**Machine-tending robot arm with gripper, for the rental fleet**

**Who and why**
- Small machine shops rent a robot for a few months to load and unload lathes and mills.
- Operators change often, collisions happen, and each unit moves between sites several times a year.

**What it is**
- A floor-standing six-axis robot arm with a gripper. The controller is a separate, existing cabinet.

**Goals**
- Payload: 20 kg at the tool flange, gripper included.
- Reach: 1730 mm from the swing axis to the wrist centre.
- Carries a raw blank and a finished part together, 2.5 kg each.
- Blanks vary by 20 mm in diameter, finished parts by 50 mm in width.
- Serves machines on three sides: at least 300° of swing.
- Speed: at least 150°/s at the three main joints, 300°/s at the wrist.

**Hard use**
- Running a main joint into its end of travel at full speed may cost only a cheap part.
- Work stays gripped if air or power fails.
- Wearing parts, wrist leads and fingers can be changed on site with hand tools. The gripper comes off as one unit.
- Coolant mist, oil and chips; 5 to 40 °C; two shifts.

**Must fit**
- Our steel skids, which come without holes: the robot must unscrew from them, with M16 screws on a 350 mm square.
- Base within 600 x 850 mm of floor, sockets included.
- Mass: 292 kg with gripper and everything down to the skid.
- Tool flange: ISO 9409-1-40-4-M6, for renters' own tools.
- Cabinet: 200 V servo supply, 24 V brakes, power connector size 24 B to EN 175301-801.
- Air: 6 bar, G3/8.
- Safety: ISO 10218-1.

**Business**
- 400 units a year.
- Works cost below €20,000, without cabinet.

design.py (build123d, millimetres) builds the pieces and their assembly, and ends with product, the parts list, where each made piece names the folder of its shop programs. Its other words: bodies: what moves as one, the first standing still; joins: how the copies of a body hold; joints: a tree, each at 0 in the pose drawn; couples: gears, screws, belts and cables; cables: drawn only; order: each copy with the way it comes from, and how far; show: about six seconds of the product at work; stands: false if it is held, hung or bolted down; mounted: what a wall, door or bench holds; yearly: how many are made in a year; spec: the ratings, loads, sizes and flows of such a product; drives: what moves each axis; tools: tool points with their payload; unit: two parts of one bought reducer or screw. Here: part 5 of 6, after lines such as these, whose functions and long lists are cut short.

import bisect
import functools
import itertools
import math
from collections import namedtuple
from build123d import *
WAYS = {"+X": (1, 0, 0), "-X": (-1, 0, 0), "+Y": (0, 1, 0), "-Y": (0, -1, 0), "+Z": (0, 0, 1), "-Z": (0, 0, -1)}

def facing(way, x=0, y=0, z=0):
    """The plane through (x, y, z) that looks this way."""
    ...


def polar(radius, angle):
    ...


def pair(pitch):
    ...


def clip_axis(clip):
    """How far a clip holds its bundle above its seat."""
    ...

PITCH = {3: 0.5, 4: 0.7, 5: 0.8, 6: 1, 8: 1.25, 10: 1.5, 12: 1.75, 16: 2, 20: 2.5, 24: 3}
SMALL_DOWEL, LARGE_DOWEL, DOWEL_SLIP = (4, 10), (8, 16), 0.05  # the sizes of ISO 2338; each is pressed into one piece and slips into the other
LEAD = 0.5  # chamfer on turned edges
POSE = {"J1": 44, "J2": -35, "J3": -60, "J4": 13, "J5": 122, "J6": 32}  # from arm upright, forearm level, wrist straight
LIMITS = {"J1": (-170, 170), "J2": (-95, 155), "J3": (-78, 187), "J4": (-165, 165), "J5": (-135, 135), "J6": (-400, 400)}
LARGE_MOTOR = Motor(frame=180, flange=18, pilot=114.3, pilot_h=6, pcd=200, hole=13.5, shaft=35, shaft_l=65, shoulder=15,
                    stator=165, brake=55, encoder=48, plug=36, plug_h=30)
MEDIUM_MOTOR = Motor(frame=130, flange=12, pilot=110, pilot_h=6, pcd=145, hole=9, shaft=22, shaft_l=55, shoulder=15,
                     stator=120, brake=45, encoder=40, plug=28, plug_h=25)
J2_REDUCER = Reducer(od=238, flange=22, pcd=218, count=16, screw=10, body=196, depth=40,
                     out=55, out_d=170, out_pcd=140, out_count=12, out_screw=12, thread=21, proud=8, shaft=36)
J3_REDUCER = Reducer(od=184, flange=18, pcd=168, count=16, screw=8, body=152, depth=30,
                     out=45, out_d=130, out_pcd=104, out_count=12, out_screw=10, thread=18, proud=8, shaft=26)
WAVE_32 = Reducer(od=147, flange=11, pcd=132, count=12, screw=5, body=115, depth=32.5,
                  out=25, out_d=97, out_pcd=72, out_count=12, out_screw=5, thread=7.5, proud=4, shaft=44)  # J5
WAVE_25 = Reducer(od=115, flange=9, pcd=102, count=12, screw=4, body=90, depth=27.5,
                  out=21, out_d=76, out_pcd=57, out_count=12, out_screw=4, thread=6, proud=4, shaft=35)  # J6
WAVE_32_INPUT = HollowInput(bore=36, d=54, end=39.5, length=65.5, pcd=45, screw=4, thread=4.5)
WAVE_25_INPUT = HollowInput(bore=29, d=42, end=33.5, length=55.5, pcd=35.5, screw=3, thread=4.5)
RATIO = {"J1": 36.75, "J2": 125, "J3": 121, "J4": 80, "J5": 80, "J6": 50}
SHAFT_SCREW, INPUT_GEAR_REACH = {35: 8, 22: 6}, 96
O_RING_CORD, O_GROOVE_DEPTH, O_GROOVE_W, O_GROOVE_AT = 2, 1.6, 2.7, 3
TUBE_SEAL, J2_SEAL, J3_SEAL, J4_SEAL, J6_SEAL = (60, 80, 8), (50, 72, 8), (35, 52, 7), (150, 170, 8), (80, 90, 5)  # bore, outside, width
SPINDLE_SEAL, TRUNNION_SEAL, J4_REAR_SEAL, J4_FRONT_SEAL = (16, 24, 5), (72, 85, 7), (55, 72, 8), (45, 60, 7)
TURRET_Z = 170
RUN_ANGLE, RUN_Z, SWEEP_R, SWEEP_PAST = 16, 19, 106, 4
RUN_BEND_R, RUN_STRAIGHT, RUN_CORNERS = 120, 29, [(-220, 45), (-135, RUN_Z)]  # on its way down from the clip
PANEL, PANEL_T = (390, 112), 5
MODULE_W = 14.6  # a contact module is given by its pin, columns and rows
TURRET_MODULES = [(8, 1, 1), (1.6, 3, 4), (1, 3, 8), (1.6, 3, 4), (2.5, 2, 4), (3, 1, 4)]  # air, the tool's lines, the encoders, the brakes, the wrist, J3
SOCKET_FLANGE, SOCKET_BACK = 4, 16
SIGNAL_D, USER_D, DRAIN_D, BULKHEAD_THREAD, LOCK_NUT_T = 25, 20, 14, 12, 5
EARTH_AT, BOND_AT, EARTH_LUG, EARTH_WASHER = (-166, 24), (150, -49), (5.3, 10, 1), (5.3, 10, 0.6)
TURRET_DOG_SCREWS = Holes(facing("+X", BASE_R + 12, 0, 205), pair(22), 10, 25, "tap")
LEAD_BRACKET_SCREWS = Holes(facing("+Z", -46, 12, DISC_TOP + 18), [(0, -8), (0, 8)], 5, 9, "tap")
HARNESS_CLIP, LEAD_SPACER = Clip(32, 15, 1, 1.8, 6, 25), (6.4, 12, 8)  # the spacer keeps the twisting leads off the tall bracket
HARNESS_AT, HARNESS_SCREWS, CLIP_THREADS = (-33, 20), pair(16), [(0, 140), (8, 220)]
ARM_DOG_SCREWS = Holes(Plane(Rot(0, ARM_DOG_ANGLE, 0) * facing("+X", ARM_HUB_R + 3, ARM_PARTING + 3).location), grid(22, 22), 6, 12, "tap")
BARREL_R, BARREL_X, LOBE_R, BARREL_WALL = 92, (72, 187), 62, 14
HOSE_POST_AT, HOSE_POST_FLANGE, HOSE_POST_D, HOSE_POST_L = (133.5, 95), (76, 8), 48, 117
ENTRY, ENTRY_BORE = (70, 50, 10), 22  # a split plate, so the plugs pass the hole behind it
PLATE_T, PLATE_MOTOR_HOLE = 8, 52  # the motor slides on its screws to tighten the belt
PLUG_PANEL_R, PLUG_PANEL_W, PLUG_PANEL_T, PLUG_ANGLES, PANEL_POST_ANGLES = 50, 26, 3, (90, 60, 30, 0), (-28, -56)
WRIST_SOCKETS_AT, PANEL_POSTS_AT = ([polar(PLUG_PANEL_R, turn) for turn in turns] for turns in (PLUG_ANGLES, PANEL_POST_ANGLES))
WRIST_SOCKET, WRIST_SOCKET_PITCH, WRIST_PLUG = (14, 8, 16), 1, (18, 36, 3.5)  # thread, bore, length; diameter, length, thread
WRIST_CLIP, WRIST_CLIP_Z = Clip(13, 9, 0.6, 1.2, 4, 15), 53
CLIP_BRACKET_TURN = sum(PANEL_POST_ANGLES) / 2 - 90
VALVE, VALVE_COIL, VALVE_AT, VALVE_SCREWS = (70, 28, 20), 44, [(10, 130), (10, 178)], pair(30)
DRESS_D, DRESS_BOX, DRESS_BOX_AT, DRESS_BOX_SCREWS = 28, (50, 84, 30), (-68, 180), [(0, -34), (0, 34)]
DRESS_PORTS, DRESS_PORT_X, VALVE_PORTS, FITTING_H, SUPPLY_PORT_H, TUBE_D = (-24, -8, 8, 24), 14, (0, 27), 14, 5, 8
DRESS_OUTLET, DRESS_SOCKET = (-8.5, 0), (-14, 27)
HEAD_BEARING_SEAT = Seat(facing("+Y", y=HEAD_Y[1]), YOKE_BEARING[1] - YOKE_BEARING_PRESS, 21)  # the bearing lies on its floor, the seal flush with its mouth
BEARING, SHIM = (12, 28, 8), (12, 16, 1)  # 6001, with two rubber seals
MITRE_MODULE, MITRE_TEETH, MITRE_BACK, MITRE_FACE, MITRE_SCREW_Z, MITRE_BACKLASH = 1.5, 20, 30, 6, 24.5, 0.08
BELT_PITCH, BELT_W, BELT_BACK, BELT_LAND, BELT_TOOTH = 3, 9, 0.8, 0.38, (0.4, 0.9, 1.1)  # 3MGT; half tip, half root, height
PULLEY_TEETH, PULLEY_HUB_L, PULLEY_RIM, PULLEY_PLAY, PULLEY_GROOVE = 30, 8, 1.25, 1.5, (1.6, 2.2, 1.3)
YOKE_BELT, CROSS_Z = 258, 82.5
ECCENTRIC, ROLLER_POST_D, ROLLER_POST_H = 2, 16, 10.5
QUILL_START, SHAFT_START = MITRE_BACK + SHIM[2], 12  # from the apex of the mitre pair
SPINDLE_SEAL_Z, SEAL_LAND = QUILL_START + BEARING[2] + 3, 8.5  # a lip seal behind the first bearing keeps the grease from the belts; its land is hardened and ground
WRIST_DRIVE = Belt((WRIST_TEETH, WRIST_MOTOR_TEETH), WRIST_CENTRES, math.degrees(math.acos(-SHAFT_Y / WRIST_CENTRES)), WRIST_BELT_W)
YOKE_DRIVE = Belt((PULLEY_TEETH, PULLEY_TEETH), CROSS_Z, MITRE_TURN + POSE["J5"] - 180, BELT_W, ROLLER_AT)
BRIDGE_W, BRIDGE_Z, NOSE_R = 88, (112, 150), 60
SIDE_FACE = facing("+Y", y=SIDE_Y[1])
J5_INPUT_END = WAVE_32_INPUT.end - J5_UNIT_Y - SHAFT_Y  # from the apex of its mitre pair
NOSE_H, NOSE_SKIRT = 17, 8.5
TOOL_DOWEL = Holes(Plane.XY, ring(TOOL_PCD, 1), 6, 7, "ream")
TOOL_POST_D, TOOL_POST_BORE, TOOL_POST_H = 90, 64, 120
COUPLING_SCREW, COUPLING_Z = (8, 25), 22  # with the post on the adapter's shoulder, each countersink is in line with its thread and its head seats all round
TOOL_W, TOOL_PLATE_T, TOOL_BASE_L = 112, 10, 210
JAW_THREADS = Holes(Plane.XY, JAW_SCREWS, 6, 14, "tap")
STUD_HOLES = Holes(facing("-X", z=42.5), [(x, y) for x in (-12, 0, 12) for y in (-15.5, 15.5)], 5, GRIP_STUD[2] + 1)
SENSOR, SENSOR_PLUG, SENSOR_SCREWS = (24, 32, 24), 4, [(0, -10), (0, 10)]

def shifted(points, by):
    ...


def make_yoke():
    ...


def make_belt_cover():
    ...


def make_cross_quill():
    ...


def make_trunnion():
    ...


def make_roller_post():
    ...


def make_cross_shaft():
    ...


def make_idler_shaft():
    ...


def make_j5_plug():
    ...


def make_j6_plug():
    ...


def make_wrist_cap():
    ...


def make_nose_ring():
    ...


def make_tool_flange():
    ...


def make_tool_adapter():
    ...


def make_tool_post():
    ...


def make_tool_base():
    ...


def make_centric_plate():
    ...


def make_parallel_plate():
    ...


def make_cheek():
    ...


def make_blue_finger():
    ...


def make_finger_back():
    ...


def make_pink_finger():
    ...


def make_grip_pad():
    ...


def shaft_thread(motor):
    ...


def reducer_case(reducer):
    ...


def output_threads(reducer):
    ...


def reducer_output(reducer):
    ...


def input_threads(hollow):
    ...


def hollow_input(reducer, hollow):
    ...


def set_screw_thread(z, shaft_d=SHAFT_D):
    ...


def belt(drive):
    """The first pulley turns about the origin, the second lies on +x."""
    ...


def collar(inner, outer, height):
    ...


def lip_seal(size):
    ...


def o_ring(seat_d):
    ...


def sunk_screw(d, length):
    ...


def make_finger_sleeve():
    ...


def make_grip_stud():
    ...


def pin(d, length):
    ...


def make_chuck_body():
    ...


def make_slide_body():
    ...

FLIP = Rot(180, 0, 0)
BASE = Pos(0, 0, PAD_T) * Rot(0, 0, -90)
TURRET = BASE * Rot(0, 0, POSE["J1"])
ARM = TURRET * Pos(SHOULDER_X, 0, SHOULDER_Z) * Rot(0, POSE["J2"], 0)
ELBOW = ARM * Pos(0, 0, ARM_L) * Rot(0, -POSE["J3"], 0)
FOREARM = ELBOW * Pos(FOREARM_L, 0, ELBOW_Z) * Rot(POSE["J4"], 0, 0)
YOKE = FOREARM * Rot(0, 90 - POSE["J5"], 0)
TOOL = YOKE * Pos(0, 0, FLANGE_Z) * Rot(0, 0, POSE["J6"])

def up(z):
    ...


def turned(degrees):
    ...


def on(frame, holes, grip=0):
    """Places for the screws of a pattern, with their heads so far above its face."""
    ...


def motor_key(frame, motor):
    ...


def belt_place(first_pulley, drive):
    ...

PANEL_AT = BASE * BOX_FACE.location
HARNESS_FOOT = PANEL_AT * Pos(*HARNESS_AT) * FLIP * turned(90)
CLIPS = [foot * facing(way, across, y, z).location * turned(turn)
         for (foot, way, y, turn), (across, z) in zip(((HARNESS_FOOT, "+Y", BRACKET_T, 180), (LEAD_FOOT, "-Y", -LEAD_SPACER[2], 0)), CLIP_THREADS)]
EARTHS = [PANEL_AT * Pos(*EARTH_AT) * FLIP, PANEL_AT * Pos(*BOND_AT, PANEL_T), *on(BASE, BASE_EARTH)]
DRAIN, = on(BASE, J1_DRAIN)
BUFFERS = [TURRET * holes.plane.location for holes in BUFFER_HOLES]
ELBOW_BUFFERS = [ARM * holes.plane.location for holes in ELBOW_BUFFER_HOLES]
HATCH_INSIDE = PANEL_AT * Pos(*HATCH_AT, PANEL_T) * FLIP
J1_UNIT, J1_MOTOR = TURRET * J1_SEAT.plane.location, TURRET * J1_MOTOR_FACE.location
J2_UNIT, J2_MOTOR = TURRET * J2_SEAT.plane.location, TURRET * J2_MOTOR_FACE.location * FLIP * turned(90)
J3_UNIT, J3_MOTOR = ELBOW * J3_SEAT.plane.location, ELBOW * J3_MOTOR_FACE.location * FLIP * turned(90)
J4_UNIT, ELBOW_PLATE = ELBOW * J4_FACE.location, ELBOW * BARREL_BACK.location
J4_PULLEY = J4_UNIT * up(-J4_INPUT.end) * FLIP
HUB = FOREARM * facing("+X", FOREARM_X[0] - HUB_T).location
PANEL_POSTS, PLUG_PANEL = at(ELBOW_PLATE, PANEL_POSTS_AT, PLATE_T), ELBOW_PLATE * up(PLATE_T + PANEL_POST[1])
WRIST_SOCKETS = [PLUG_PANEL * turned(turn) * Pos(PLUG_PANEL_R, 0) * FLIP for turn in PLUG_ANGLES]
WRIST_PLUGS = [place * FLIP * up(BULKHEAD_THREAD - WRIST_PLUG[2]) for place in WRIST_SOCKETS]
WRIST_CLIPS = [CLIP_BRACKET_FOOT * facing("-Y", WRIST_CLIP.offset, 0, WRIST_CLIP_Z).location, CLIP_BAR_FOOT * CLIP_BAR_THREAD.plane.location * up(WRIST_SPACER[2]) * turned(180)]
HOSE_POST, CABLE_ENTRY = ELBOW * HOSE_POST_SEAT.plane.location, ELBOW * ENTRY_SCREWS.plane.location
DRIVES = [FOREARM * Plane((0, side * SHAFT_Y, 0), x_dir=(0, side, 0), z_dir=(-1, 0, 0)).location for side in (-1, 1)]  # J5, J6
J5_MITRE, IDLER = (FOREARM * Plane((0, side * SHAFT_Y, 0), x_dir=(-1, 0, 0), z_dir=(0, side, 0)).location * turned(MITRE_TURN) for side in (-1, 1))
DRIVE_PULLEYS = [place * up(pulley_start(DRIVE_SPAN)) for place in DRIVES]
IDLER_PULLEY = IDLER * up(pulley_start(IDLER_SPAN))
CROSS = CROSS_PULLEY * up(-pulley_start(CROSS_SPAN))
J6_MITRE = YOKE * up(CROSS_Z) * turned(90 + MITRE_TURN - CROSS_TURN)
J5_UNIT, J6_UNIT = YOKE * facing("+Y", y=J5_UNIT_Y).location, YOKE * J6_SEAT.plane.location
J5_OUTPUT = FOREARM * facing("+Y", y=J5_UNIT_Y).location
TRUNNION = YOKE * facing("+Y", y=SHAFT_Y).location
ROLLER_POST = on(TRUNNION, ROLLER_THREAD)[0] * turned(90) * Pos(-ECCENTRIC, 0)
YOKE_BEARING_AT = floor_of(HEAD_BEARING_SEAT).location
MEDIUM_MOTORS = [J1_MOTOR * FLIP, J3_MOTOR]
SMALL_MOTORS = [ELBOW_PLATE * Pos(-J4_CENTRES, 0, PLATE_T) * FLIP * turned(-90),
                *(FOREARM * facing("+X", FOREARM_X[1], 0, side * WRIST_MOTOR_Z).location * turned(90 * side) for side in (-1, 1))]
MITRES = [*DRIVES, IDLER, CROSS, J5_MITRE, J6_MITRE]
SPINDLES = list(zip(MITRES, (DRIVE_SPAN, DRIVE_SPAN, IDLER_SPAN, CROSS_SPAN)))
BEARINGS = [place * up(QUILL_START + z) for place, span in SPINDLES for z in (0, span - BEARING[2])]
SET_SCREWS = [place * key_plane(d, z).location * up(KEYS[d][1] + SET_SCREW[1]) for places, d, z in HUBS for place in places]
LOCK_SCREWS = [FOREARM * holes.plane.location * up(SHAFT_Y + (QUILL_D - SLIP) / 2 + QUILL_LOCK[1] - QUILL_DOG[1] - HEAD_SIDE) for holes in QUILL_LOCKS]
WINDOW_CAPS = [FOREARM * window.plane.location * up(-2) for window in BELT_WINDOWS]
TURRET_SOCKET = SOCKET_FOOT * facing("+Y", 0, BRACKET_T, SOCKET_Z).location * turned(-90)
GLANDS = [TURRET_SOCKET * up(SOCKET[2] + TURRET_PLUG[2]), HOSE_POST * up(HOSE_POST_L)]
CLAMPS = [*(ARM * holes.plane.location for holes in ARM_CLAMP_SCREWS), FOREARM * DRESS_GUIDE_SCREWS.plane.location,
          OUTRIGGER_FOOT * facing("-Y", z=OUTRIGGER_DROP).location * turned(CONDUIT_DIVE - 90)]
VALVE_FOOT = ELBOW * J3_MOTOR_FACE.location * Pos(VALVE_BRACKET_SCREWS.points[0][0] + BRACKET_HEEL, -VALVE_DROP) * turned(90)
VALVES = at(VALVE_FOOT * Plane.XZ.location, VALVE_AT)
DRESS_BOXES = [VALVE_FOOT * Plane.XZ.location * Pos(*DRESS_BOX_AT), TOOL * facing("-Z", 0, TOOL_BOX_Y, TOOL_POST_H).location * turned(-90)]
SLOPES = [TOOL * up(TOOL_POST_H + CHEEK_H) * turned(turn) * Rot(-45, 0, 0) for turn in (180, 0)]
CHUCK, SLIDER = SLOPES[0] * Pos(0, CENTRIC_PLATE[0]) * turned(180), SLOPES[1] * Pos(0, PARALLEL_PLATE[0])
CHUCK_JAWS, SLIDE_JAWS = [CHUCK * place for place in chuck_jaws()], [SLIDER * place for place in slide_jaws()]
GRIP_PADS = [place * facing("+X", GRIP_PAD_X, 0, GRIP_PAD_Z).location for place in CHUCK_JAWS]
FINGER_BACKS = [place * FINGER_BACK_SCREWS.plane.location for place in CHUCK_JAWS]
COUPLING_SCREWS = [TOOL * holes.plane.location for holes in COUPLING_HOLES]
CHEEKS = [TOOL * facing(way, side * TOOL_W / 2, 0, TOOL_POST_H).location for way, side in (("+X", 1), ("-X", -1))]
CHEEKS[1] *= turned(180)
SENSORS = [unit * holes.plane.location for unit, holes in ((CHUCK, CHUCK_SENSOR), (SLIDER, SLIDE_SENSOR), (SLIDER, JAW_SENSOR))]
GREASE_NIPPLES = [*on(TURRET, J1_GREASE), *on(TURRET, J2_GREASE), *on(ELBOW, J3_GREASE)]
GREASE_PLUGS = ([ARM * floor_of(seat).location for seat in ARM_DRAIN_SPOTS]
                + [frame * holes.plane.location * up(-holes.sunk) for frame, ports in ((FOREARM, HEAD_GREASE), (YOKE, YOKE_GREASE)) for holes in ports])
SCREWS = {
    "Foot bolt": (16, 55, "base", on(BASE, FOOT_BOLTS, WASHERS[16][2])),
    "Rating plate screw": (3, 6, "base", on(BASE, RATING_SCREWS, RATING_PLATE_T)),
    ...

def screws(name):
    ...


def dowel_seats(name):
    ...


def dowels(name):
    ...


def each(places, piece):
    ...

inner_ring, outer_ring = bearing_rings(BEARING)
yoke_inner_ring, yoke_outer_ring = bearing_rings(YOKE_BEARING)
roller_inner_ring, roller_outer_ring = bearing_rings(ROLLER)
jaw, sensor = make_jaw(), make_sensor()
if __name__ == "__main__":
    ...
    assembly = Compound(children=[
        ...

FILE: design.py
        *each(BEARINGS, outer_ring),  # Bearing outer ring
        *each([place * up(SPINDLE_SEAL_Z) for place, _ in SPINDLES], lip_seal(SPINDLE_SEAL)),  # Spindle seal
        *each([place * up(z) for place, span in SPINDLES for z in (MITRE_BACK, QUILL_START + span)], collar(*SHIM)),  # Shim
        *each([belt_place(place, WRIST_DRIVE) for place in DRIVE_PULLEYS], belt(WRIST_DRIVE)),  # Wrist belt
        YOKE * make_yoke(),  # Yoke-1
        J5_UNIT * reducer_case(WAVE_32),  # J5 reducer case-1
        J5_UNIT * up(-O_GROOVE_AT) * o_ring(WAVE_32.body),  # Wrist O-ring-1
        J5_OUTPUT * reducer_output(WAVE_32),  # J5 reducer carrier-1
        J5_MITRE * up(J5_INPUT_END - WAVE_32_INPUT.end) * FLIP * hollow_input(WAVE_32, WAVE_32_INPUT),  # J5 reducer input-1
        J5_MITRE * make_j5_plug(),  # J5 plug-1
        J5_UNIT * FLIP * make_wrist_cap(),  # Wrist cap-1
        TRUNNION * make_trunnion(),  # Trunnion-1
        YOKE * YOKE_BEARING_AT * yoke_inner_ring,  # Yoke bearing inner ring-1
        FOREARM * YOKE_BEARING_AT * yoke_outer_ring,  # Yoke bearing outer ring-1
        FOREARM * HEAD_BEARING_SEAT.plane.location * up(-TRUNNION_SEAL[2]) * lip_seal(TRUNNION_SEAL),  # Trunnion seal-1
        IDLER * make_idler_shaft(),  # Idler shaft-1
        YOKE * facing("+Y", z=CROSS_Z).location * make_cross_quill(),  # Cross quill-1
        CROSS * make_cross_shaft(),  # Cross shaft-1
        belt_place(IDLER_PULLEY, YOKE_DRIVE) * belt(YOKE_DRIVE),  # Yoke belt-1
        ROLLER_POST * make_roller_post(),  # Roller post-1
        ROLLER_POST * up(ROLLER_POST_H) * roller_inner_ring,  # Roller inner ring-1
        ROLLER_POST * up(ROLLER_POST_H) * roller_outer_ring,  # Roller outer ring-1
        YOKE * SIDE_FACE.location * make_belt_cover(),  # Belt cover-1
        J6_UNIT * reducer_case(WAVE_25),  # J6 reducer case-1
        J6_UNIT * turned(POSE["J6"]) * reducer_output(WAVE_25),  # J6 reducer carrier-1
        J6_MITRE * up(BRIDGE_Z[1] - CROSS_Z) * hollow_input(WAVE_25, WAVE_25_INPUT),  # J6 reducer input-1
        J6_UNIT * up(-O_GROOVE_AT) * o_ring(WAVE_25.body),  # J6 O-ring-1
        J6_MITRE * make_j6_plug(),  # J6 plug-1
        J6_UNIT * up(WAVE_25.flange) * make_nose_ring(),  # Nose ring-1
        J6_UNIT * up(WAVE_25.flange + NOSE_H - LEAD - J6_SEAL[2]) * lip_seal(J6_SEAL),  # J6 seal-1
        TOOL * make_tool_flange(),  # Tool flange-1
        *each(on(TOOL, TOOL_DOWEL, -6), pin(TOOL_DOWEL.d, 12)),  # Tool dowel
        TOOL * make_tool_adapter(),  # Tool adapter-1
        *each(COUPLING_SCREWS, sunk_screw(*COUPLING_SCREW)),  # Coupling screw
        TOOL * make_tool_post(),  # Tool post-1
        TOOL * up(TOOL_POST_H) * make_tool_base(),  # Tool base-1
        *each(CHEEKS, make_cheek()),  # Cheek
        SLOPES[0] * up(-TOOL_PLATE_T) * make_centric_plate(),  # Centric plate-1
        SLOPES[1] * up(-TOOL_PLATE_T) * make_parallel_plate(),  # Parallel plate-1
        CHUCK * make_chuck_body(),  # Centric gripper-1
        *each(CHUCK_JAWS, jaw),  # Centric jaw
        *each(CHUCK_JAWS, make_blue_finger()),  # Blue finger
        *each(FINGER_BACKS, make_finger_back()),  # Finger back
        *each(GRIP_PADS, make_grip_pad()),  # Grip pad
        SLIDER * make_slide_body(),  # Parallel gripper-1
        *each(SENSORS[:2], sensor),  # Gripper sensor
        SENSORS[2] * sensor,  # Jaw sensor-1
        *each(SLIDE_JAWS, jaw),  # Parallel jaw
        *each(SLIDE_JAWS, make_pink_finger()),  # Pink finger
        *each([place for top in SLIDE_JAWS for place in on(top, STUD_HOLES)], make_grip_stud()),  # Grip stud
        *each([place for top in CHUCK_JAWS + SLIDE_JAWS for place in on(top, JAW_THREADS)], make_finger_sleeve()),  # Finger sleeve
        *dowels("J1 dowel"),  # J1 dowel
        *dowels("Arm dowel"),  # Arm dowel
        *dowels("Elbow plate dowel"),  # Elbow plate dowel
        *dowels("J4 dowel"),  # J4 dowel
        *dowels("Forearm dowel"),  # Forearm dowel
        *dowels("J5 dowel"),  # J5 dowel
        *dowels("J6 dowel"),  # J6 dowel
        *dowels("Post dowel"),  # Post dowel
        *dowels("Cheek dowel"),  # Cheek dowel
        *screws("Foot bolt"),  # Foot bolt
        *screws("Rating plate screw"),  # Rating plate screw
        *screws("Plate screw"),  # Plate screw
        *screws("Socket screw"),  # Socket screw
        *screws("Earth screw"),  # Earth screw
        *screws("Harness bracket screw"),  # Harness bracket screw
        *screws("Harness clamp screw"),  # Harness clamp screw
        *screws("Hatch screw"),  # Hatch screw
        *screws("Board screw"),  # Board screw
        *screws("Battery screw"),  # Battery screw
        *screws("J1 carrier screw"),  # J1 carrier screw
        *screws("J1 case screw"),  # J1 case screw
        *screws("J1 wheel screw"),  # J1 wheel screw
        *screws("J1 pinion screw"),  # J1 pinion screw
        *screws("J1 motor screw"),  # J1 motor screw
        *screws("Turret dog screw"),  # Turret dog screw
        *screws("Guard screw"),  # Guard screw
        *screws("Socket bracket screw"),  # Socket bracket screw
        *screws("Turret socket screw"),  # Turret socket screw
        *screws("Outrigger screw"),  # Outrigger screw
        *screws("Outrigger clamp screw"),  # Outrigger clamp screw
        *screws("Lead bracket screw"),  # Lead bracket screw
        *screws("Lead clamp screw"),  # Lead clamp screw
        *screws("J2 case screw"),  # J2 case screw
        *screws("J2 motor screw"),  # J2 motor screw
        *screws("J2 gear screw"),  # J2 gear screw
        *screws("J2 carrier screw"),  # J2 carrier screw
        *screws("J3 carrier screw"),  # J3 carrier screw
        *screws("Shoulder cover screw"),  # Shoulder cover screw
        *screws("Elbow cover screw"),  # Elbow cover screw
        *screws("Shoulder dog screw"),  # Shoulder dog screw
        *screws("Clamp screw"),  # Clamp screw
        *screws("J3 case screw"),  # J3 case screw
        *screws("J3 motor screw"),  # J3 motor screw
        *screws("J3 gear screw"),  # J3 gear screw
        *screws("Valve bracket screw"),  # Valve bracket screw
        *screws("Valve screw"),  # Valve screw
        *screws("Elbow box screw"),  # Elbow box screw
        *screws("Conduit post screw"),  # Conduit post screw
        *screws("Cable entry screw"),  # Cable entry screw
        *screws("Elbow plate screw"),  # Elbow plate screw
        *screws("Hood screw"),  # Hood screw
        *screws("Plug panel screw"),  # Plug panel screw
        *screws("Rear clip screw"),  # Rear clip screw
        *screws("J4 case screw"),  # J4 case screw
        *screws("Seal ring screw"),  # Seal ring screw
        *screws("J4 motor screw"),  # J4 motor screw
        *screws("J4 pulley screw"),  # J4 pulley screw
        *screws("J4 output screw"),  # J4 output screw
        *screws("Clamp ring screw"),  # Clamp ring screw
        *screws("Forearm screw"),  # Forearm screw
        *screws("Dress guide screw"),  # Dress guide screw
        *screws("Wrist screw"),  # Wrist screw
        *screws("Wrist plate screw"),  # Wrist plate screw
        *screws("Clip bar screw"),  # Clip bar screw
        *screws("Front clip screw"),  # Front clip screw
        *screws("Wrist motor screw"),  # Wrist motor screw
        *screws("J5 output screw"),  # J5 output screw
        *screws("J5 plug screw"),  # J5 plug screw
        *screws("J5 case screw"),  # J5 case screw
        *screws("Wrist cap screw"),  # Wrist cap screw
        *screws("Trunnion screw"),  # Trunnion screw
        *screws("Quill screw"),  # Quill screw
        *screws("Roller screw"),  # Roller screw
        *screws("Belt cover screw"),  # Belt cover screw
        *screws("Nose screw"),  # Nose screw
        *screws("J6 plug screw"),  # J6 plug screw
        *screws("Flange screw"),  # Flange screw
        *screws("Tool screw"),  # Tool screw
        *screws("Tool base screw"),  # Tool base screw
        *screws("Tool box screw"),  # Tool box screw
        *screws("Cheek screw"),  # Cheek screw
        *screws("Gripper screw"),  # Gripper screw
        *screws("Sensor screw"),  # Sensor screw
        *screws("Finger screw"),  # Finger screw
        *screws("Pad screw"),  # Pad screw
        *screws("Finger back screw"),  # Finger back screw
    ])


# ---- The product
WHITE, BLACK_ANODISED, HARD_ANODISED = "#eeeeea paint", "#33363f anodised aluminium", "#6b6a63 anodised aluminium"
IRON, DUCTILE, CAST_ALLOY, ALLOY = "cast iron", "ductile iron", "aluminium A356", "aluminium 6061-T6"  # the foundry tempers A356 to T6
MILD, BRACKET_STEEL, SHAFT_STEEL = "mild steel S235", "structural steel S355", "alloy steel 42CrMo4"
MADE = {
    "Foot pad": (MILD, "#3f7fb5 paint"), "Base": (IRON, WHITE), "Cable tube": ("steel C45", "blackened steel"),
    "Connector plate": (MILD, WHITE), "Battery hatch": (MILD, WHITE), "Battery board": ("FR4", "green"),
    "J1 wheel": (SHAFT_STEEL, "steel"), "J1 pinion": (SHAFT_STEEL, "steel"), "Turret": (DUCTILE, WHITE),
    "Turret dog": (SHAFT_STEEL, "blackened steel"), "Guard post": ("steel C45", "blackened steel"), "Motor guard": (BRACKET_STEEL, "#55545a paint"),
    "Socket bracket": (BRACKET_STEEL, "black paint"), "Lower arm": (CAST_ALLOY, WHITE), "Shoulder cover": (ALLOY, WHITE), "Elbow cover": (ALLOY, WHITE),
    "Shoulder dog": (MILD, "blackened steel"), "Lead bracket": (BRACKET_STEEL, "black paint"), "Elbow housing": (CAST_ALLOY, WHITE),
    "Valve bracket": (BRACKET_STEEL, "black paint"), "Elbow plate": (ALLOY, WHITE), "Cable guide": (ALLOY, "aluminium"), "Elbow hood": (CAST_ALLOY, WHITE),
    "Forearm hub": ("aluminium 7075-T6", HARD_ANODISED), "Forearm": (CAST_ALLOY, WHITE), "Wrist plate": (ALLOY, WHITE), "Wrist head": (CAST_ALLOY, WHITE),
    "Drive quill": (ALLOY, "aluminium"), "Drive shaft": (SHAFT_STEEL, "steel"), "Yoke": (CAST_ALLOY, WHITE), "J5 plug": (SHAFT_STEEL, "steel"),
    "Wrist cap": (ALLOY, WHITE), "Trunnion": ("aluminium 7075-T6", HARD_ANODISED), "Idler shaft": (SHAFT_STEEL, "steel"), "Cross quill": (ALLOY, "aluminium"),
    "Cross shaft": (SHAFT_STEEL, "steel"), "Belt cover": (CAST_ALLOY, WHITE), "J6 plug": (SHAFT_STEEL, "steel"), "Nose ring": (ALLOY, WHITE),
    "Tool flange": (SHAFT_STEEL, "blackened steel"), "Tool post": (ALLOY, BLACK_ANODISED), "Tool base": (ALLOY, BLACK_ANODISED),
    "Cheek": (ALLOY, BLACK_ANODISED), "Centric plate": (ALLOY, BLACK_ANODISED), "Parallel plate": (ALLOY, BLACK_ANODISED),
    "Blue finger": ("acetal (POM)", "#1c8fc4 plastic"), "Grip pad": ("acetal (POM)", "white plastic"), "Pink finger": ("acetal (POM)", "#f0648e plastic"),
    "Harness bracket": (BRACKET_STEEL, "black paint"), "Rating plate": (ALLOY, "#9aa3b0 anodised aluminium"), "Conduit post": (ALLOY, BLACK_ANODISED),
    "Seal ring": ("steel C45", WHITE), "Clamp ring": (BRACKET_STEEL, "steel"), "Load ring": (SHAFT_STEEL, "steel"),
    "Roller post": (SHAFT_STEEL, "blackened steel"), "Tool adapter": ("aluminium 7075-T6", BLACK_ANODISED), "Finger back": (ALLOY, "#57506a anodised aluminium"),
    "Stop pin": (BRACKET_STEEL, "blackened steel"), "Outrigger": (BRACKET_STEEL, "black paint"), "Plug panel": (MILD, "blackened steel"),
    "Clip bracket": ("aluminium 5052-H32", "aluminium"), "Clip bar": (ALLOY, "aluminium"),
}
SCREW_FINISH = {**{f"{cover} screw": {"finish": WHITE} for cover in ("Wrist cap", "Belt cover", "Shoulder cover", "Elbow cover")},
                **{f"{part} screw": {"finish": "zinc steel"} for part in ("J2 motor", "Guard", "Shoulder dog", "Clamp", "Dress guide", "Sensor", "Earth", "Rating plate")}}


def female(holes):
    """The tapped holes of a bought part, for its entry."""
    ends = [[list(holes.plane.from_local_coords((x, y, z))) for z in (0, -holes.depth)] for x, y in holes.points]
    return [{"male": False, "d": holes.d, "pitch": PITCH[holes.d], "from": mouth, "to": bottom} for mouth, bottom in ends]


def axial(male, d, length, pitch=1.5):
    return [{"male": male, "d": d, "pitch": pitch, "from": [0, 0, 0], "to": [0, 0, length]}]


def bought(name, material, finish, grams, threads=None, **more):
    return {"bought": name, "material": material, "finish": finish, "grams": grams, **({"threads": threads} if threads else {}), **more}


def motor_entries(size, name, motor, grams):
    thread = female(shaft_thread(motor)) if motor.shaft in SHAFT_SCREW else None
    return {f"{size} stator": bought(name, "steel", "#17171a paint", round(0.55 * grams)),
            f"{size} rotor": bought(name, "steel", "steel", round(0.25 * grams), thread),
            f"{size} brake": bought(name, "steel", "#17171a paint", round(0.17 * grams)),
            f"{size} encoder": bought(name, "aluminium", "black plastic", round(0.03 * grams))}


def reducer_entries(axis, name, reducer, grams, hollow=None):
    name = f"{name}, {RATIO[axis]} to 1"
    return {f"{axis} reducer case": bought(name, "alloy steel", "grey steel", grams[0]),
            f"{axis} reducer carrier": bought(name, "bearing steel", "bright steel", grams[1], female(output_threads(reducer))),
            f"{axis} reducer input": bought(name, "alloy steel", "bright steel", grams[2], hollow and female(input_threads(hollow)))}


def seal_entry(size, grams, rubber="NBR"):
    return bought("rotary shaft seal {} x {} x {}, type A, {}".format(*size, rubber.lower()), f"rubber {rubber}", "black rubber", grams)


def buffer_entry(size, kilonewtons, finish, grams):
    d, height, thread, stud = size
    return bought(f"polyurethane buffer {d} x {height}, 95 Shore A, {kilonewtons} kN, with one stud M{thread}", PU, finish, grams, axial(True, thread, -stud, PITCH[thread]))


def diamond_entry(size):
    return bought("diamond dowel pin {} x {}, hardened and ground, shank p6, head h6".format(*size), "hardened steel", "steel", {SMALL_DOWEL: 0.8, LARGE_DOWEL: 5.1}[size])


def o_ring_entry(seat_d):
    return {"bought": f"ORING {seat_d - 2 * O_GROOVE_DEPTH:g}x{O_RING_CORD}"}


def belt_entry(length, width):
    return bought(f"timing belt 3MGT, {width} wide, endless, {length} long, {length // BELT_PITCH} teeth", "rubber", "black rubber", round(length * width / 450, 1), flexible=True)


def pulley_entry(teeth, belt_w, shaft_d, flanges, grams):
    return bought(f"timing pulley 3MGT, {teeth} teeth, {belt_w} mm belt, bore {shaft_d} with keyway, {flanges}", "aluminium 6061", "aluminium", grams,
                  female(set_screw_thread(PULLEY_HUB_L / 2, shaft_d)))


def copies(name, *numbers):
    """These copies of a piece; without numbers, all of a screw's or a dowel's."""
    return [f"{name}-{k}" for k in numbers or range(1, len(SCREWS[name][3] if name in SCREWS else dowel_seats(name)) + 1)]


def washers(name):
    return [copy.replace("screw", "washer") for copy in copies(name)]


def grease_plugs(*numbers):
    return copies("Plug ring", *numbers) + copies("Grease plug", *numbers)


def first(*names):
    return [f"{name}-1" for name in names]


def motor_case(size, k):
    return [f"{size} {part}-{k}" for part in ("stator", "brake", "encoder")]


def motor_unit(size, k):
    return [*motor_case(size, k), f"{size} rotor-{k}"]


def mitre_set(k):
    return [f"Shaft key-{k}", f"Mitre gear-{k}", f"Set screw-{k}"]


def pulley_set(k):
    keys = [*copies("Shaft key", 7, 8, 9, 10), *copies("Small key", 2, 3, 1)]
    wheels = [*copies("Pulley", 1, 2), *first("Idler pulley", "Cross pulley"), *copies("Motor pulley", 1, 2), "J4 motor pulley-1"]
    return [keys[k - 1], wheels[k - 1], f"Set screw-{len(MITRES) + k}"]


def harness_clip(k):
    return [f"Harness clip-{k}", f"Harness clip liner-{k}"]


def wrist_clip(k):
    return [f"Wrist clip-{k}", f"Wrist clip liner-{k}"]


def finger_fixings(k):
    return [f"Finger {part}-{n}" for part in ("screw", "sleeve") for n in (2 * k - 1, 2 * k)]


def grip_studs(k):
    count = len(STUD_HOLES.points)
    return copies("Grip stud", *range(count * (k - 1) + 1, count * k + 1))


def spindle_body(k, rod):
    return [rod, *mitre_set(k), *pulley_set(k), *copies("Bearing inner ring", 2 * k - 1, 2 * k), *copies("Shim", 2 * k - 1, 2 * k)]


def spot(frame, *point):
    return [round(v, 4) for v in (frame * Pos(*point or (0, 0, 0))).position]


def way(frame, *direction):
    return [round(v, 7) for v in (frame * Pos(Vector(direction or (0, 0, 1)).normalized())).position - frame.position]


def hinge(name, parent, frame):
    """A shaft that turns all round, about its frame's z; its body has the joint's name."""
    return {"name": name, "type": "hinge", "on": parent, "moves": name, "at": spot(frame), "axis": way(frame)}


def main_axis(name, parent, child, frame, direction):
    return {"name": name, "type": "hinge", "on": parent, "moves": child, "at": spot(frame), "axis": way(frame, *WAYS[direction]),
            "range": [limit - POSE[name] for limit in LIMITS[name]]}


def put(names, frame=None, travel=60):
    """A step: the copies come in along the frame's z, or from the other side if the travel is negative."""
    step = {"put": [names] if isinstance(names, str) else names}
    return {**step, "from": way(frame, 0, 0, travel), "travel": abs(travel)} if frame else step


def drive_in(name, *numbers):
    _, length, _, places = SCREWS[name]
    return put(copies(name, *numbers), places[numbers[0] - 1 if numbers else 0], length + 10)


def drive_beside(name, reach=150):
    """Washers and screws between the forearm's flanges: each row is brought up to its flat side, and goes straight in along it."""
    places = SCREWS[name][3]
    for side, pieces in itertools.product((1, -1), (washers(name), copies(name))):
        row = [copy for copy, place in zip(pieces, places) if side * (FOREARM.inverse() * place).position.Y > 0]
        yield {"put": row, "path": [[reach * v for v in way(places[0])], [reach * v for v in way(FOREARM, 0, side, 0)]]}


def press_in(name, *numbers):
    return put(copies(name, *numbers), dowel_seats(name)[numbers[0] - 1 if numbers else 0][1], 20)


def one_by_one(name, places, *numbers, travel=20):
    return [put(f"{name}-{k}", places[k - 1], travel) for k in numbers or range(1, len(places) + 1)]


def close_ports(*numbers, travel=20):
    return [step for name in ("Plug ring", "Grease plug") for step in one_by_one(name, GREASE_PLUGS, *numbers, travel=travel)]


def bearing(name, frame, travel):
    return put(first(f"{name} inner ring", f"{name} outer ring"), frame, travel)


def group(name, steps, frame, travel):
    return [{"group": name, "steps": steps}, put(f"@{name}", frame, travel)]


def fix_hub(names, frame, travel):
    bar, wheel, screw = names
    side = SET_SCREWS[int(screw.rpartition("-")[2]) - 1]
    return [put(bar, side, 6), put(wheel, frame, travel), put(screw, side, 30)]


def spindle_steps(k, quill, rod):
    frame, span = SPINDLES[k - 1]
    near, far = ([f"Bearing {side} ring-{n}" for side in ("inner", "outer")] for n in (2 * k - 1, 2 * k))
    return [put(quill), put(f"Spindle seal-{k}", frame, -30), put(near, frame, -30), put(rod, frame, span + 30), put(far, frame, 40), put(f"Shim-{2 * k - 1}", frame, -30),
            put(f"Shim-{2 * k}", frame, 30), *fix_hub(mitre_set(k), frame, -30), *fix_hub(pulley_set(k), frame, 30)]


def keyed_motor(size, k, frame, motor):
    return [put(motor_unit(size, k)), put(f"{size} O-ring-{k}", frame, 80), put(f"{size} key-{k}", motor_key(frame, motor), 20)]


def geared_motor(axis, size, k, frame, motor):
    return [*keyed_motor(size, k, frame, motor), put(f"{axis} reducer input-1", frame), put(f"{axis} bonded seal-1", frame), drive_in(f"{axis} gear screw")]


def small_motor(k, hub):
    return [put(motor_unit("Small", k)), *fix_hub(hub, SMALL_MOTORS[k - 1], 30)]


def earth_point(k):
    return [put(f"Earth {part}-{k}", EARTHS[k - 1], 20) for part in ("washer", "lug", "screw")]


def edge_dowels(k):
    return [press_in("Cheek dowel", 4 * k + n, 4 * k + n + 1) for n in (1, 3)]


def sealed_reducer(axis, o_ring_copy, frame, parts=("case", "carrier", "input")):
    return [put(first(*(f"{axis} reducer {part}" for part in parts))), put(o_ring_copy, frame, -130)]


JAW_NAMES = ["centric jaw 1", "centric jaw 2", "centric jaw 3", "parallel jaw 1", "parallel jaw 2"]
JAW_COPIES = copies("Centric jaw", 1, 2, 3) + copies("Parallel jaw", 1, 2)
J4_HUB = pulley_set(7)
J2_WASHERS, J3_WASHERS = (copies(f"{axis} washer", *range(1, reducer.out_count + 1)) for axis, reducer in (("J2", J2_REDUCER), ("J3", J3_REDUCER)))
J4_WASHERS, WRIST_WASHERS = copies("Motor washer", 1, 2, 3, 4), copies("Motor washer", *range(5, 13))
BODIES = {
    "base": ["Base-1"],
    "turret": [*first("Turret", "J1 reducer case", "J1 O-ring", "Tube seal", "Turret dog", "Lead bracket", "Medium O-ring", "Large O-ring", "J2 seal", "J2 reducer case",
                      "J2 O-ring", "Post stud", "Guard post", "Motor guard", "Socket bracket", "Turret socket", "Turret plug", "Conduit gland", "Outrigger", "Rear buffer", "Buffer"),
               *motor_case("Medium", 1), *motor_case("Large", 1), *copies("Grease nipple", 1, 2), "Conduit clamp-4", "Lead spacer-1", *harness_clip(2)],
    "lower arm": [*first("Lower arm", "J2 reducer carrier", "J3 reducer carrier", "Shoulder cover", "Elbow cover", "Shoulder dog"),
                  *copies("Conduit clamp", 1, 2), *copies("Elbow buffer", 1, 2), *grease_plugs(1, 2), *J2_WASHERS, *J3_WASHERS, "Large face O-ring-2", "Small face O-ring-1"],
    "elbow": [*first("Elbow housing", "J3 seal", "J3 reducer case", "J3 O-ring", "Valve bracket", "Dress box", "J4 flexspline", "J4 rear bearing outer ring", "J4 rear seal", "J4 belt",
                     "Elbow plate", "Cable guide", "Plug panel", "Elbow hood", "Conduit post", "Cable entry", "J4 bearing outer ring", "Seal ring", "J4 seal"),
              *copies("Panel standoff", 1, 2), *(copy for part in ("socket", "socket nut", "plug") for copy in copies(f"Wrist {part}", 1, 2, 3, 4)),
              *motor_case("Medium", 2), *motor_case("Small", 1), *copies("Valve", 1, 2), *copies("Valve coil", 1, 2, 3, 4),
              "Medium O-ring-2", "Conduit gland-2", "Grease nipple-3", *J4_WASHERS, "Clip bracket-1", *wrist_clip(1)],
    "forearm": [*first("Forearm", "J4 circular spline", "Forearm hub", "J4 bearing inner ring", "Clamp ring", "Wrist plate", "Wrist head", "J5 reducer carrier", "Load ring",
                       "Yoke bearing outer ring", "Trunnion seal", "J4 front bearing outer ring", "J4 front seal"),
                *washers("Forearm screw"), *washers("Wrist screw"), *copies("Spindle seal", 1, 2),
                *motor_case("Small", 2), *motor_case("Small", 3), *copies("Wrist dowel", 1, 2), *copies("Drive quill", 1, 2), *copies("Wrist belt", 1, 2),
                *copies("Bearing outer ring", 1, 2, 3, 4), *copies("Quill lock screw", 1, 2), *WRIST_WASHERS, *grease_plugs(3, 4), *copies("Window cap", 1, 2),
                "Small face O-ring-2", "Conduit clamp-3", *first("Clip bar", "Wrist spacer"), *wrist_clip(2)],
    "yoke": [*first("Yoke", "J5 reducer case", "Wrist cap", "Trunnion", "Yoke bearing inner ring", "Cross quill", "Yoke belt", "Roller post", "Roller inner ring", "Belt cover",
                    "J6 reducer case", "J6 O-ring", "Nose ring", "J6 seal", "Wrist O-ring"),
             *copies("Bearing outer ring", 5, 6, 7, 8), *copies("Spindle seal", 3, 4), *grease_plugs(5, 6)],
    "tool": [*first("Tool flange", "J6 reducer carrier", "Tool dowel", "Tool adapter", "Tool post", "Tool base", "Centric plate", "Parallel plate", "Centric gripper",
                    "Parallel gripper", "Jaw sensor"), *copies("Coupling screw", 1, 2, 3, 4), *copies("Cheek", 1, 2), *copies("Gripper sensor", 1, 2), "Dress box-2"],
    "J1 input": first("J1 reducer input", "J1 wheel"),
    "J1 rotor": first("Medium rotor", "Medium key", "J1 pinion", "Pinion washer"),
    "J2 rotor": first("Large rotor", "Large key", "J2 reducer input", "J2 bonded seal"),
    "J3 rotor": ["Medium rotor-2", "Medium key-2", "J3 reducer input-1", "J3 bonded seal-1"],
    "J4 input": first("J4 wave generator", "J4 input pulley", "J4 rear bearing inner ring", "J4 front bearing inner ring"),
    "J4 rotor": ["Small rotor-1", *J4_HUB],
    "J5 input": [*first("J5 reducer input", "J5 plug"), *mitre_set(5)],
    "J5 shaft": spindle_body(1, "Drive shaft-1"),
    "J5 rotor": ["Small rotor-2", *pulley_set(5)],
    "J6 input": [*first("J6 reducer input", "J6 plug"), *mitre_set(6)],
    "J6 cross shaft": spindle_body(4, "Cross shaft-1"),
    "J6 idler": spindle_body(3, "Idler shaft-1"),
    "J6 roller": first("Roller outer ring"),
    "J6 shaft": spindle_body(2, "Drive shaft-2"),
    "J6 rotor": ["Small rotor-3", *pulley_set(6)],
    **{JAW_NAMES[k - 1]: [f"Centric jaw-{k}", f"Blue finger-{k}", f"Grip pad-{k}", f"Finger back-{k}", *finger_fixings(k),
                          *copies("Pad screw", 2 * k - 1, 2 * k), *copies("Finger back screw", 2 * k - 1, 2 * k)] for k in (1, 2, 3)},
    **{JAW_NAMES[k + 2]: [f"Parallel jaw-{k}", f"Pink finger-{k}", *grip_studs(k), *finger_fixings(k + 3)] for k in (1, 2)},
}

TURRET_STEPS = [
    put("Turret-1"), put("Tube seal-1", TURRET, -90), *one_by_one("Grease nipple", GREASE_NIPPLES, 1, 2),
    *group("lead clamp", [put("Lead bracket-1"), put("Lead spacer-1", CLIPS[1]), put(harness_clip(2), CLIPS[1]), drive_in("Lead clamp screw")], TURRET, 60), drive_in("Lead bracket screw"),
    put("Socket bracket-1", TURRET), drive_in("Socket bracket screw"), put(first("Turret socket", "Turret plug"), TURRET_SOCKET), drive_in("Turret socket screw"),
    put("Conduit gland-1", GLANDS[0]), put("Outrigger-1", TURRET), drive_in("Outrigger screw"), put("Conduit clamp-4", CLAMPS[3]), drive_in("Outrigger clamp screw"),
    *group("J1 reducer", [*sealed_reducer("J1", "J1 O-ring-1", J1_UNIT), put("J1 wheel-1", TURRET), drive_in("J1 wheel screw")], J1_UNIT, 90),
    drive_in("J1 case screw"),
    *group("J1 motor", [*keyed_motor("Medium", 1, MEDIUM_MOTORS[0], MEDIUM_MOTOR), put("J1 pinion-1", TURRET, -60), put("Pinion washer-1", TURRET, -20),
                        drive_in("J1 pinion screw")], TURRET, 120),
    drive_in("J1 motor screw"), put("J2 seal-1", J2_MOTOR, -40),
    *group("J2 reducer", sealed_reducer("J2", "J2 O-ring-1", J2_UNIT, ("case", "carrier")), J2_UNIT, 150), drive_in("J2 case screw"),
    *group("J2 motor", geared_motor("J2", "Large", 1, J2_MOTOR, LARGE_MOTOR), J2_MOTOR, -190), drive_in("J2 motor screw"),
]
ELBOW_STEPS = [
    put("Elbow housing-1"), put("Grease nipple-3", GREASE_NIPPLES[2]), put("J3 seal-1", J3_MOTOR, -40),
    put("Conduit post-1", HOSE_POST), drive_in("Conduit post screw"), put("Conduit gland-2", HOSE_POST),
    put("Cable entry-1", CABLE_ENTRY), drive_in("Cable entry screw"),
    *group("J3 reducer", sealed_reducer("J3", "J3 O-ring-1", J3_UNIT, ("case", "carrier")), J3_UNIT, 150), drive_in("J3 case screw"),
    *group("J3 motor", geared_motor("J3", "Medium", 2, J3_MOTOR, MEDIUM_MOTOR), J3_MOTOR, -190), drive_in("J3 motor screw"),
    bearing("J4 rear bearing", J4_UNIT, 70), put(first("J4 flexspline", "J4 circular spline", "J4 wave generator"), J4_UNIT, 120),
    drive_in("J4 case screw"), bearing("J4 front bearing", J4_UNIT, 60), put("J4 rear seal-1", J4_PULLEY), put("J4 input pulley-1", J4_PULLEY), drive_in("J4 pulley screw"),
    put("J4 belt-1", ELBOW_PLATE), press_in("Elbow plate dowel"),
    *group("elbow plate", [put("Elbow plate-1"), put("Cable guide-1", ELBOW_PLATE, 120),
                           *group("J4 motor", small_motor(1, J4_HUB), ELBOW_PLATE, 60), put(J4_WASHERS, ELBOW_PLATE, 160), drive_in("J4 motor screw")], ELBOW_PLATE, 120),
    drive_in("Elbow plate screw"), put(copies("Panel standoff", 1, 2), ELBOW_PLATE),
    *group("plug panel", [put("Plug panel-1"), put(copies("Wrist socket", 1, 2, 3, 4), PLUG_PANEL, -30), *one_by_one("Wrist socket nut", WRIST_PLUGS)], PLUG_PANEL, 60),
    put("Clip bracket-1", PLUG_PANEL), drive_in("Plug panel screw"),
]
HUB_STEPS = [
    put("Forearm hub-1"), press_in("J4 dowel"), press_in("Forearm dowel"), *group("seal ring", [put("Seal ring-1"), put("J4 seal-1", HUB)], HUB, -50),
    bearing("J4 bearing", HUB, -40), put("Clamp ring-1", HUB, -30), drive_in("Clamp ring screw"),
]

WRIST_STEPS = [
    put("Wrist head-1"), put(copies("Wrist dowel", 1, 2), DRIVES[0]), press_in("J5 dowel"), *close_ports(3, 4),
    put("Small face O-ring-2", J5_MITRE), *group("yoke", [put("Yoke-1"), *close_ports(5, 6)], YOKE, 200),
    *group("J5 reducer", [*sealed_reducer("J5", "Wrist O-ring-1", J5_UNIT), put("J5 plug-1", J5_MITRE, 100), drive_in("J5 plug screw"),
                          *fix_hub(mitre_set(5), J5_MITRE, -30)], J5_MITRE, 80),
    drive_in("J5 case screw"), put("Wrist cap-1", J5_MITRE), drive_in("Wrist cap screw"), put("Load ring-1", IDLER, 140), put(copies("J5 output screw"), IDLER, 160),
    *group("J5 spindle", spindle_steps(1, "Drive quill-1", "Drive shaft-1"), DRIVES[0], 180),
    *group("J6 spindle", spindle_steps(2, "Drive quill-2", "Drive shaft-2"), DRIVES[1], 180),
    *one_by_one("Quill lock screw", LOCK_SCREWS),
    bearing("Yoke bearing", IDLER, 70), put("Trunnion seal-1", IDLER), *group("idler", spindle_steps(3, "Trunnion-1", "Idler shaft-1"), IDLER, 80),
    drive_in("Trunnion screw"),
    *group("cross spindle", spindle_steps(4, "Cross quill-1", "Cross shaft-1"), CROSS, 100), drive_in("Quill screw"),
    *group("J6 reducer", [*sealed_reducer("J6", "J6 O-ring-1", J6_UNIT), put("J6 plug-1", YOKE, -30), drive_in("J6 plug screw"), *fix_hub(mitre_set(6), YOKE, -30)], YOKE, 80),
    put("Nose ring-1", YOKE), drive_in("Nose screw"), *group("tool flange", [put("Tool flange-1"), press_in("J6 dowel")], YOKE, 60), drive_in("Flange screw"), put("J6 seal-1", YOKE),
    put("Yoke belt-1", IDLER), *group("roller", [put("Roller post-1"), bearing("Roller", IDLER, 60)], IDLER, 40), drive_in("Roller screw"),
    put("Belt cover-1", IDLER), drive_in("Belt cover screw"), put(copies("Wrist belt", 1, 2), DRIVES[0]),
    *group("wrist plate", [put("Wrist plate-1"), put("Clip bar-1", DRIVES[0]), drive_in("Clip bar screw")], DRIVES[0], 60), drive_in("Wrist plate screw"),
    *group("J5 motor", small_motor(2, pulley_set(5)), DRIVES[0], 60), *group("J6 motor", small_motor(3, pulley_set(6)), DRIVES[0], 60),
    put(WRIST_WASHERS, DRIVES[0], 160), drive_in("Wrist motor screw"), *one_by_one("Window cap", WINDOW_CAPS),
    put("Wrist spacer-1", WRIST_CLIPS[1]), put(wrist_clip(2), WRIST_CLIPS[1]), drive_in("Front clip screw"),
]
PANEL_STEPS = [
    put("Connector plate-1"), put(first("Main socket", "Encoder socket", "User socket", "Air inlet", "Drain outlet"), PANEL_AT), drive_in("Socket screw"),
    put(first("Encoder socket nut", "User socket nut", "Air inlet nut", "Drain outlet nut"), PANEL_AT, -30), *earth_point(1), *earth_point(2),
    put("Harness bracket-1", HARNESS_FOOT), drive_in("Harness bracket screw"), put(harness_clip(1), CLIPS[0]), drive_in("Harness clamp screw"),
]
HATCH_STEPS = [
    put("Battery hatch-1"), put([*copies("Standoff", 1, 2, 3, 4), "Battery-1"], HATCH_INSIDE), put("Battery board-1", HATCH_INSIDE), drive_in("Board screw"), drive_in("Battery screw"),
]
TOOL_STEPS = [
    put("Tool post-1"), press_in("Post dowel", 2, 3),
    *group("tool base", [put("Tool base-1"), *edge_dowels(0), put("Dress box-2", TOOL, -40), drive_in("Tool box screw")], TOOL, 60), drive_in("Tool base screw"),
    put("Cheek-2", CHEEKS[1]), drive_in("Cheek screw", 11, 12),
    *group("centric gripper", [put(["Centric gripper-1", *JAW_COPIES[:3]]), put("Centric plate-1", CHUCK, -30), *edge_dowels(1), drive_in("Gripper screw", 1, 2, 3, 4),
                               put("Gripper sensor-1", CHUCK), drive_in("Sensor screw", 1, 2)], CHEEKS[0], 60),
    *group("parallel gripper", [put(["Parallel gripper-1", *JAW_COPIES[3:]]), put("Parallel plate-1", SLIDER, -30), *edge_dowels(2), drive_in("Gripper screw", 5, 6, 7, 8),
                                put("Gripper sensor-2", SLIDER), drive_in("Sensor screw", 3, 4), put("Jaw sensor-1", SENSORS[2]), drive_in("Sensor screw", 5, 6)], CHEEKS[0], 60),
    drive_in("Cheek screw", 7, 8, 9, 10), put("Cheek-1", CHEEKS[0]), drive_in("Cheek screw", *range(1, 7)),
    put(copies("Blue finger", 1, 2, 3), CHUCK), put(copies("Finger sleeve", *range(1, 7)), CHUCK, 90), put(copies("Finger screw", *range(1, 7)), CHUCK, 110),
    put(copies("Grip pad", 1, 2, 3), CHUCK, 80), *one_by_one("Finger back", FINGER_BACKS),
    *(drive_in(name, 2 * k - 1, 2 * k) for name in ("Pad screw", "Finger back screw") for k in (1, 2, 3)),
    put(copies("Pink finger", 1, 2), SLIDER), put(copies("Finger sleeve", *range(7, 11)), SLIDER, 80), drive_in("Finger screw", *range(7, 11)),
    *(put(grip_studs(k), place * STUD_HOLES.plane.location, 15) for k, place in enumerate(SLIDE_JAWS, 1)),
]
ORDER = [
    put("Base-1"), put(copies("Foot pad", 1, 2, 3, 4), BASE, -30), put(copies("Foot washer", 1, 2, 3, 4), BASE), drive_in("Foot bolt"),
    put(copies("Eye washer", 1, 2, 3, 4), BASE), put([*copies("Eye bolt", 1, 2, 3, 4), "Large face O-ring-1"], BASE),
    put("Stop pin-1", BASE, 160), put("Stop sleeve-1", BASE),
    press_in("J1 dowel"), put("Cable tube-1", BASE, -270), put("Drain fitting-1", DRAIN), put("Rating plate-1", EARTHS[2]), drive_in("Rating plate screw"), *earth_point(3),
    *group("turret", TURRET_STEPS, BASE, 160), put(copies("J1 carrier screw"), BASE, -160),
    put("Turret dog-1", TURRET * TURRET_DOG_SCREWS.plane.location), drive_in("Turret dog screw"), put("Rear buffer-1", BUFFERS[0], 40), put("Buffer-1", BUFFERS[1], 40),
    *group("lower arm", [put("Lower arm-1"), press_in("Arm dowel"), *close_ports(1, 2, travel=150), *one_by_one("Elbow buffer", ELBOW_BUFFERS, travel=40),
                         put(["Large face O-ring-2", "Small face O-ring-1"], J2_UNIT, -60)], J2_UNIT, 60),
    put(J2_WASHERS, J2_UNIT, 140), drive_in("J2 carrier screw"), put("Shoulder cover-1", J2_UNIT), drive_in("Shoulder cover screw"),
    put("Shoulder dog-1", ARM * ARM_DOG_SCREWS.plane.location), drive_in("Shoulder dog screw"),
    *group("elbow", ELBOW_STEPS, J3_UNIT, -60), put(J3_WASHERS, J3_UNIT, 120), drive_in("J3 carrier screw"),
    put("Elbow cover-1", J3_UNIT), drive_in("Elbow cover screw"),
    *group("forearm hub", HUB_STEPS, HUB, 60), drive_in("Seal ring screw"), drive_in("J4 output screw"), put("J4 front seal-1", HUB),
    put("Forearm-1", HUB), *drive_beside("Forearm screw"), *group("wrist", WRIST_STEPS, HUB, 180), *drive_beside("Wrist screw"),
    put(wrist_clip(1), WRIST_CLIPS[0]), drive_in("Rear clip screw"), *one_by_one("Wrist plug", WRIST_PLUGS), put("Elbow hood-1", ELBOW_PLATE, 160), drive_in("Hood screw"),
    put(copies("Conduit clamp", 1, 2), CLAMPS[0]), drive_in("Clamp screw"), put("Conduit clamp-3", CLAMPS[2]), drive_in("Dress guide screw"),
    *group("connector plate", PANEL_STEPS, PANEL_AT, 60), drive_in("Plate screw"), *group("battery hatch", HATCH_STEPS, PANEL_AT, 60), drive_in("Hatch screw"),
    put("Post stud-1", TURRET), put("Guard post-1", TURRET, 30), put("Motor guard-1", J2_MOTOR, -330), drive_in("Guard screw"),
    put("Valve bracket-1", VALVE_FOOT, 220), drive_in("Valve bracket screw"),
    *(put([f"Valve-{k}", *copies("Valve coil", 2 * k - 1, 2 * k)], VALVES[0]) for k in (1, 2)), drive_in("Valve screw"),
    put("Dress box-1", VALVES[0]), drive_in("Elbow box screw"),
    put("Tool dowel-1", TOOL), *group("tool adapter", [put("Tool adapter-1"), press_in("Post dowel", 1)], TOOL, 60), drive_in("Tool screw"),
    *group("double gripper", TOOL_STEPS, TOOL, 30), *one_by_one("Coupling screw", COUPLING_SCREWS, travel=35),
]


# ---- Cables and tubes
ARC_STEP, SAME_POINT = 15, 0.3


def leg(body, frame, *points):
    """Points of a cable on one body, in this frame. A fourth item is the way that it runs there, or, at the corner of two straights, the radius that rounds it."""
    return [[body, spot(frame, x, y, z), way(frame, *WAYS[more]) if more in WAYS else more] for x, y, z, more in ((*point, None)[:4] for point in points)]


def bend(before, corner, after):
    """The arc that rounds a cable's corner, in steps of ARC_STEP at most."""
    body, point, radius = corner
    come, go = (Vector(point) - Vector(before[1])).normalized(), (Vector(after[1]) - Vector(point)).normalized()
    turn = come.get_angle(go)
    reach, steps = radius * math.tan(math.radians(turn / 2)), math.ceil(turn / ARC_STEP)
    arc = Edge.make_tangent_arc(Vector(point) - come * reach, come, Vector(point) + go * reach)
    return [[body, spot(Pos(arc @ (k / steps))), way(Location(), *arc % (k / steps))] for k in range(steps + 1)]


def cable(d, finish, *legs):
    start, *rest = given = [list(point) for points in legs for point in points]
    through = [start]
    for before, point, after in zip(given, rest, rest[1:]):
        through += bend(before, point, after) if isinstance(point[2], (int, float)) else [point]
    through = [point for point, after in zip(through, [*through[1:], rest[-1]]) if math.dist(point[1], after[1]) > SAME_POINT] + rest[-1:]
    for before, point, after in zip(through, through[1:], through[2:]):
        come, go = Vector(point[1]) - Vector(before[1]), Vector(after[1]) - Vector(point[1])
        point[2] = point[2] or way(Location(), *(come / come.length**2 + go / go.length**2))
    return {"d": d, "finish": finish, "through": through}


def bend_to(radius, run, end):
    """A last bend, whose corner lies so far before a lead's end."""
    (body, point, heading), = end
    return [[body, spot(Pos(Vector(point) - Vector(heading) * run)), radius], *end]


def in_clip(body, frame, clip, across, over, heading="+Y"):
    """A lead's way through a clip, so far from the bundle's middle."""
    return leg(body, frame, *((across - clip.offset, end * WAYS[heading][1], clip_axis(clip) + over, heading) for end, _ in pair(clip.width)))


def into(body, frame, motor_plug, heading):
    """The end of a lead in a motor's plug."""
    middle, size = motor_plug
    return leg(body, frame, (*(m - s * h / 2 for m, s, h in zip(middle, size, WAYS[heading])), heading))


def riser(socket, pin_at, depth, place, radius, rise, x, y):
    """From the back of a socket through the clip in the base, past the pillar, in a wide sweep up the cable tube, and straight on to the clip on the turret.
    From there it bows over, rise high, to a corner at x, y. place: its radius and angle in the bundle, which lies untwisted at the zero of J1."""
    (u, v), (a, b), run = polar(*place), polar(place[0], place[1] + RUN_ANGLE), BASE * turned(RUN_ANGLE)
    axis, crown = clip_axis(HARNESS_CLIP), HARNESS_CLIP.width / 2 + rise
    return (leg("base", PANEL_AT, (*shifted([pin_at], socket)[0], PANEL_T - depth, "-Z")) + in_clip("base", CLIPS[0], HARNESS_CLIP, u, -v)
            + leg("base", CLIPS[0], (u - HARNESS_CLIP.offset, RUN_STRAIGHT, axis - v, RUN_BEND_R))
            + leg("base", run, *((along, v, z - u, RUN_BEND_R) for along, z in RUN_CORNERS), (SWEEP_PAST + u, v, RUN_Z - u, SWEEP_R + u), (SWEEP_PAST + u, v, TURRET_Z, "+Z"))
            + in_clip("turret", CLIPS[1], HARNESS_CLIP, b, a) + leg("turret", CLIPS[1], (b - HARNESS_CLIP.offset, crown, axis + a, radius))
            + leg("turret", TURRET, (x, y, LEAD_BRACKET_SCREWS.plane.origin.Z + CLIP_THREADS[1][1] + crown, radius)))


def to_turret_socket(module, radius, run):
    """Down from the bow to the back of a contact module."""
    return bend_to(radius, run, leg("turret", TURRET_SOCKET, ((module - (len(TURRET_MODULES) - 1) / 2) * MODULE_W, 0, -SOCKET_BACK, "+Z")))


def from_conduit(u, v):
    """Down the conduit post, to the hollow neck."""
    return leg("elbow", HOSE_POST, (u, v, HOSE_POST_L, "-Z"), (u, v, -40, "-Z"))


def out_of_neck(u, v, *entry_at):
    return from_conduit(u, v) + leg("elbow", CABLE_ENTRY, (*entry_at, 0, "+Z"), (*entry_at, ENTRY[2], "+Z"))


def into_hood(u, v, y):
    """Up the neck into the belt case, and back through the plate's lower window, well under the belt."""
    return from_conduit(u, v) + leg("elbow", ELBOW, (118 + u / 2, 9 + y / 2, 95 - v / 2), (100, y, 120, "+Z"), (BARREL_X[0], y, 148, "-X"), (BARREL_X[0] - PLATE_T, y, 148, "-X"))


def to_panel(n, *lane):
    return into_hood(*lane) + leg("elbow", WRIST_SOCKETS[n], (0, 0, WRIST_SOCKET[2], "-Z"))


def to_wrist(n, place, radius, rise):
    """From a plug on the panel in a bow, rise high, to the rear clip, and straight through J4 and the forearm to the front clip.
    place: its radius and angle in the bundle, seen as the panel is; the bundle lies untwisted at the zero of J4."""
    tail, crown = BULKHEAD_THREAD - WRIST_PLUG[2] + WRIST_PLUG[1], PLUG_PANEL_T + WRIST_CLIP_Z + WRIST_CLIP.width / 2 + rise
    (u, v), (across, under) = polar(*place), polar(place[0], place[1] - CLIP_BRACKET_TURN)
    return (leg("elbow", PLUG_PANEL, (*WRIST_SOCKETS_AT[n], tail, "+Z"), (*WRIST_SOCKETS_AT[n], crown, radius), (u, v, crown, radius))
            + in_clip("elbow", WRIST_CLIPS[0], WRIST_CLIP, across, -under, "-Y") + in_clip("forearm", WRIST_CLIPS[1], WRIST_CLIP, -v, -u, "-Y"))


def to_wrist_motor(k, motor_plug, place, radius, run, *corners):
    """From the front clip, after a straight run, out between the motors, round these corners in the motor's frame, and into the side of its plug."""
    u, v = polar(*place)
    return (leg("forearm", WRIST_CLIPS[1], (-v - WRIST_CLIP.offset, -WRIST_CLIP.width / 2 - run, clip_axis(WRIST_CLIP) - u, radius))
            + leg("forearm", SMALL_MOTORS[k], *((*corner, radius) for corner in corners)) + into("forearm", SMALL_MOTORS[k], motor_plug, "+X"))


def box_port(k, port, heading):
    return leg(("elbow", "tool")[k], DRESS_BOXES[k], (DRESS_PORT_X, DRESS_PORTS[port], DRESS_BOX[2] + FITTING_H - 10, heading))


def from_valve(k, n):
    """An air tube's half circle from a valve to its port of the dress box."""
    (start,), (end,) = shifted([(VALVE_PORTS[n], 0)], VALVE_AT[k]), shifted([(DRESS_PORT_X, DRESS_PORTS[2 * k + n])], DRESS_BOX_AT)
    level = DRESS_BOX[2] + FITTING_H + (TUBE_D + 2) * n
    crown = ((start[0] + end[0]) / 2, (start[1] + end[1]) / 2, level + math.dist(start, end) / 2)
    return leg("elbow", VALVE_FOOT * Plane.XZ.location, (*start, VALVE[2] + FITTING_H - 10, "+Z"), (*start, level, "+Z"), crown, (*end, level, "-Z"))


def box_socket(k, y, heading):
    return leg(("elbow", "tool")[k], DRESS_BOXES[k], (DRESS_SOCKET[0], DRESS_SOCKET[1] + y, DRESS_BOX[2] + SENSOR_PLUG, heading))


def to_earth(k, heading):
    return leg("base", EARTHS[k], (0, 0, EARTH_WASHER[2] + EARTH_LUG[2] + 5, heading))


def coiled(radius, rise):
    """The spare length of an air tube, tied in a coil of two turns and a half."""
    return leg("tool", TUBE_COIL, *((*polar(radius, 45 * k - 45), rise + 1.1 * k) for k in range(21)))


def round_post(out, rise):
    return leg("tool", TOOL, (55, -84 - out, 26 + rise), (100 + out, -20, 8 + rise), (62 + out, 55 + out, 4 + rise), (-30, 74 + out, 30 + rise), (-105 - out, 30, 80 + rise))


POWER, SIGNAL, EARTH, SHEATH, BLUE_TUBE = "#d9731a plastic", "#3f8f4f plastic", "#b5c22e plastic", "black plastic", "#1f8fd6 plastic"
TUBE_COIL = TOOL * Pos(112, 32, 28) * turned(-24) * Rot(-17, 28, 0)
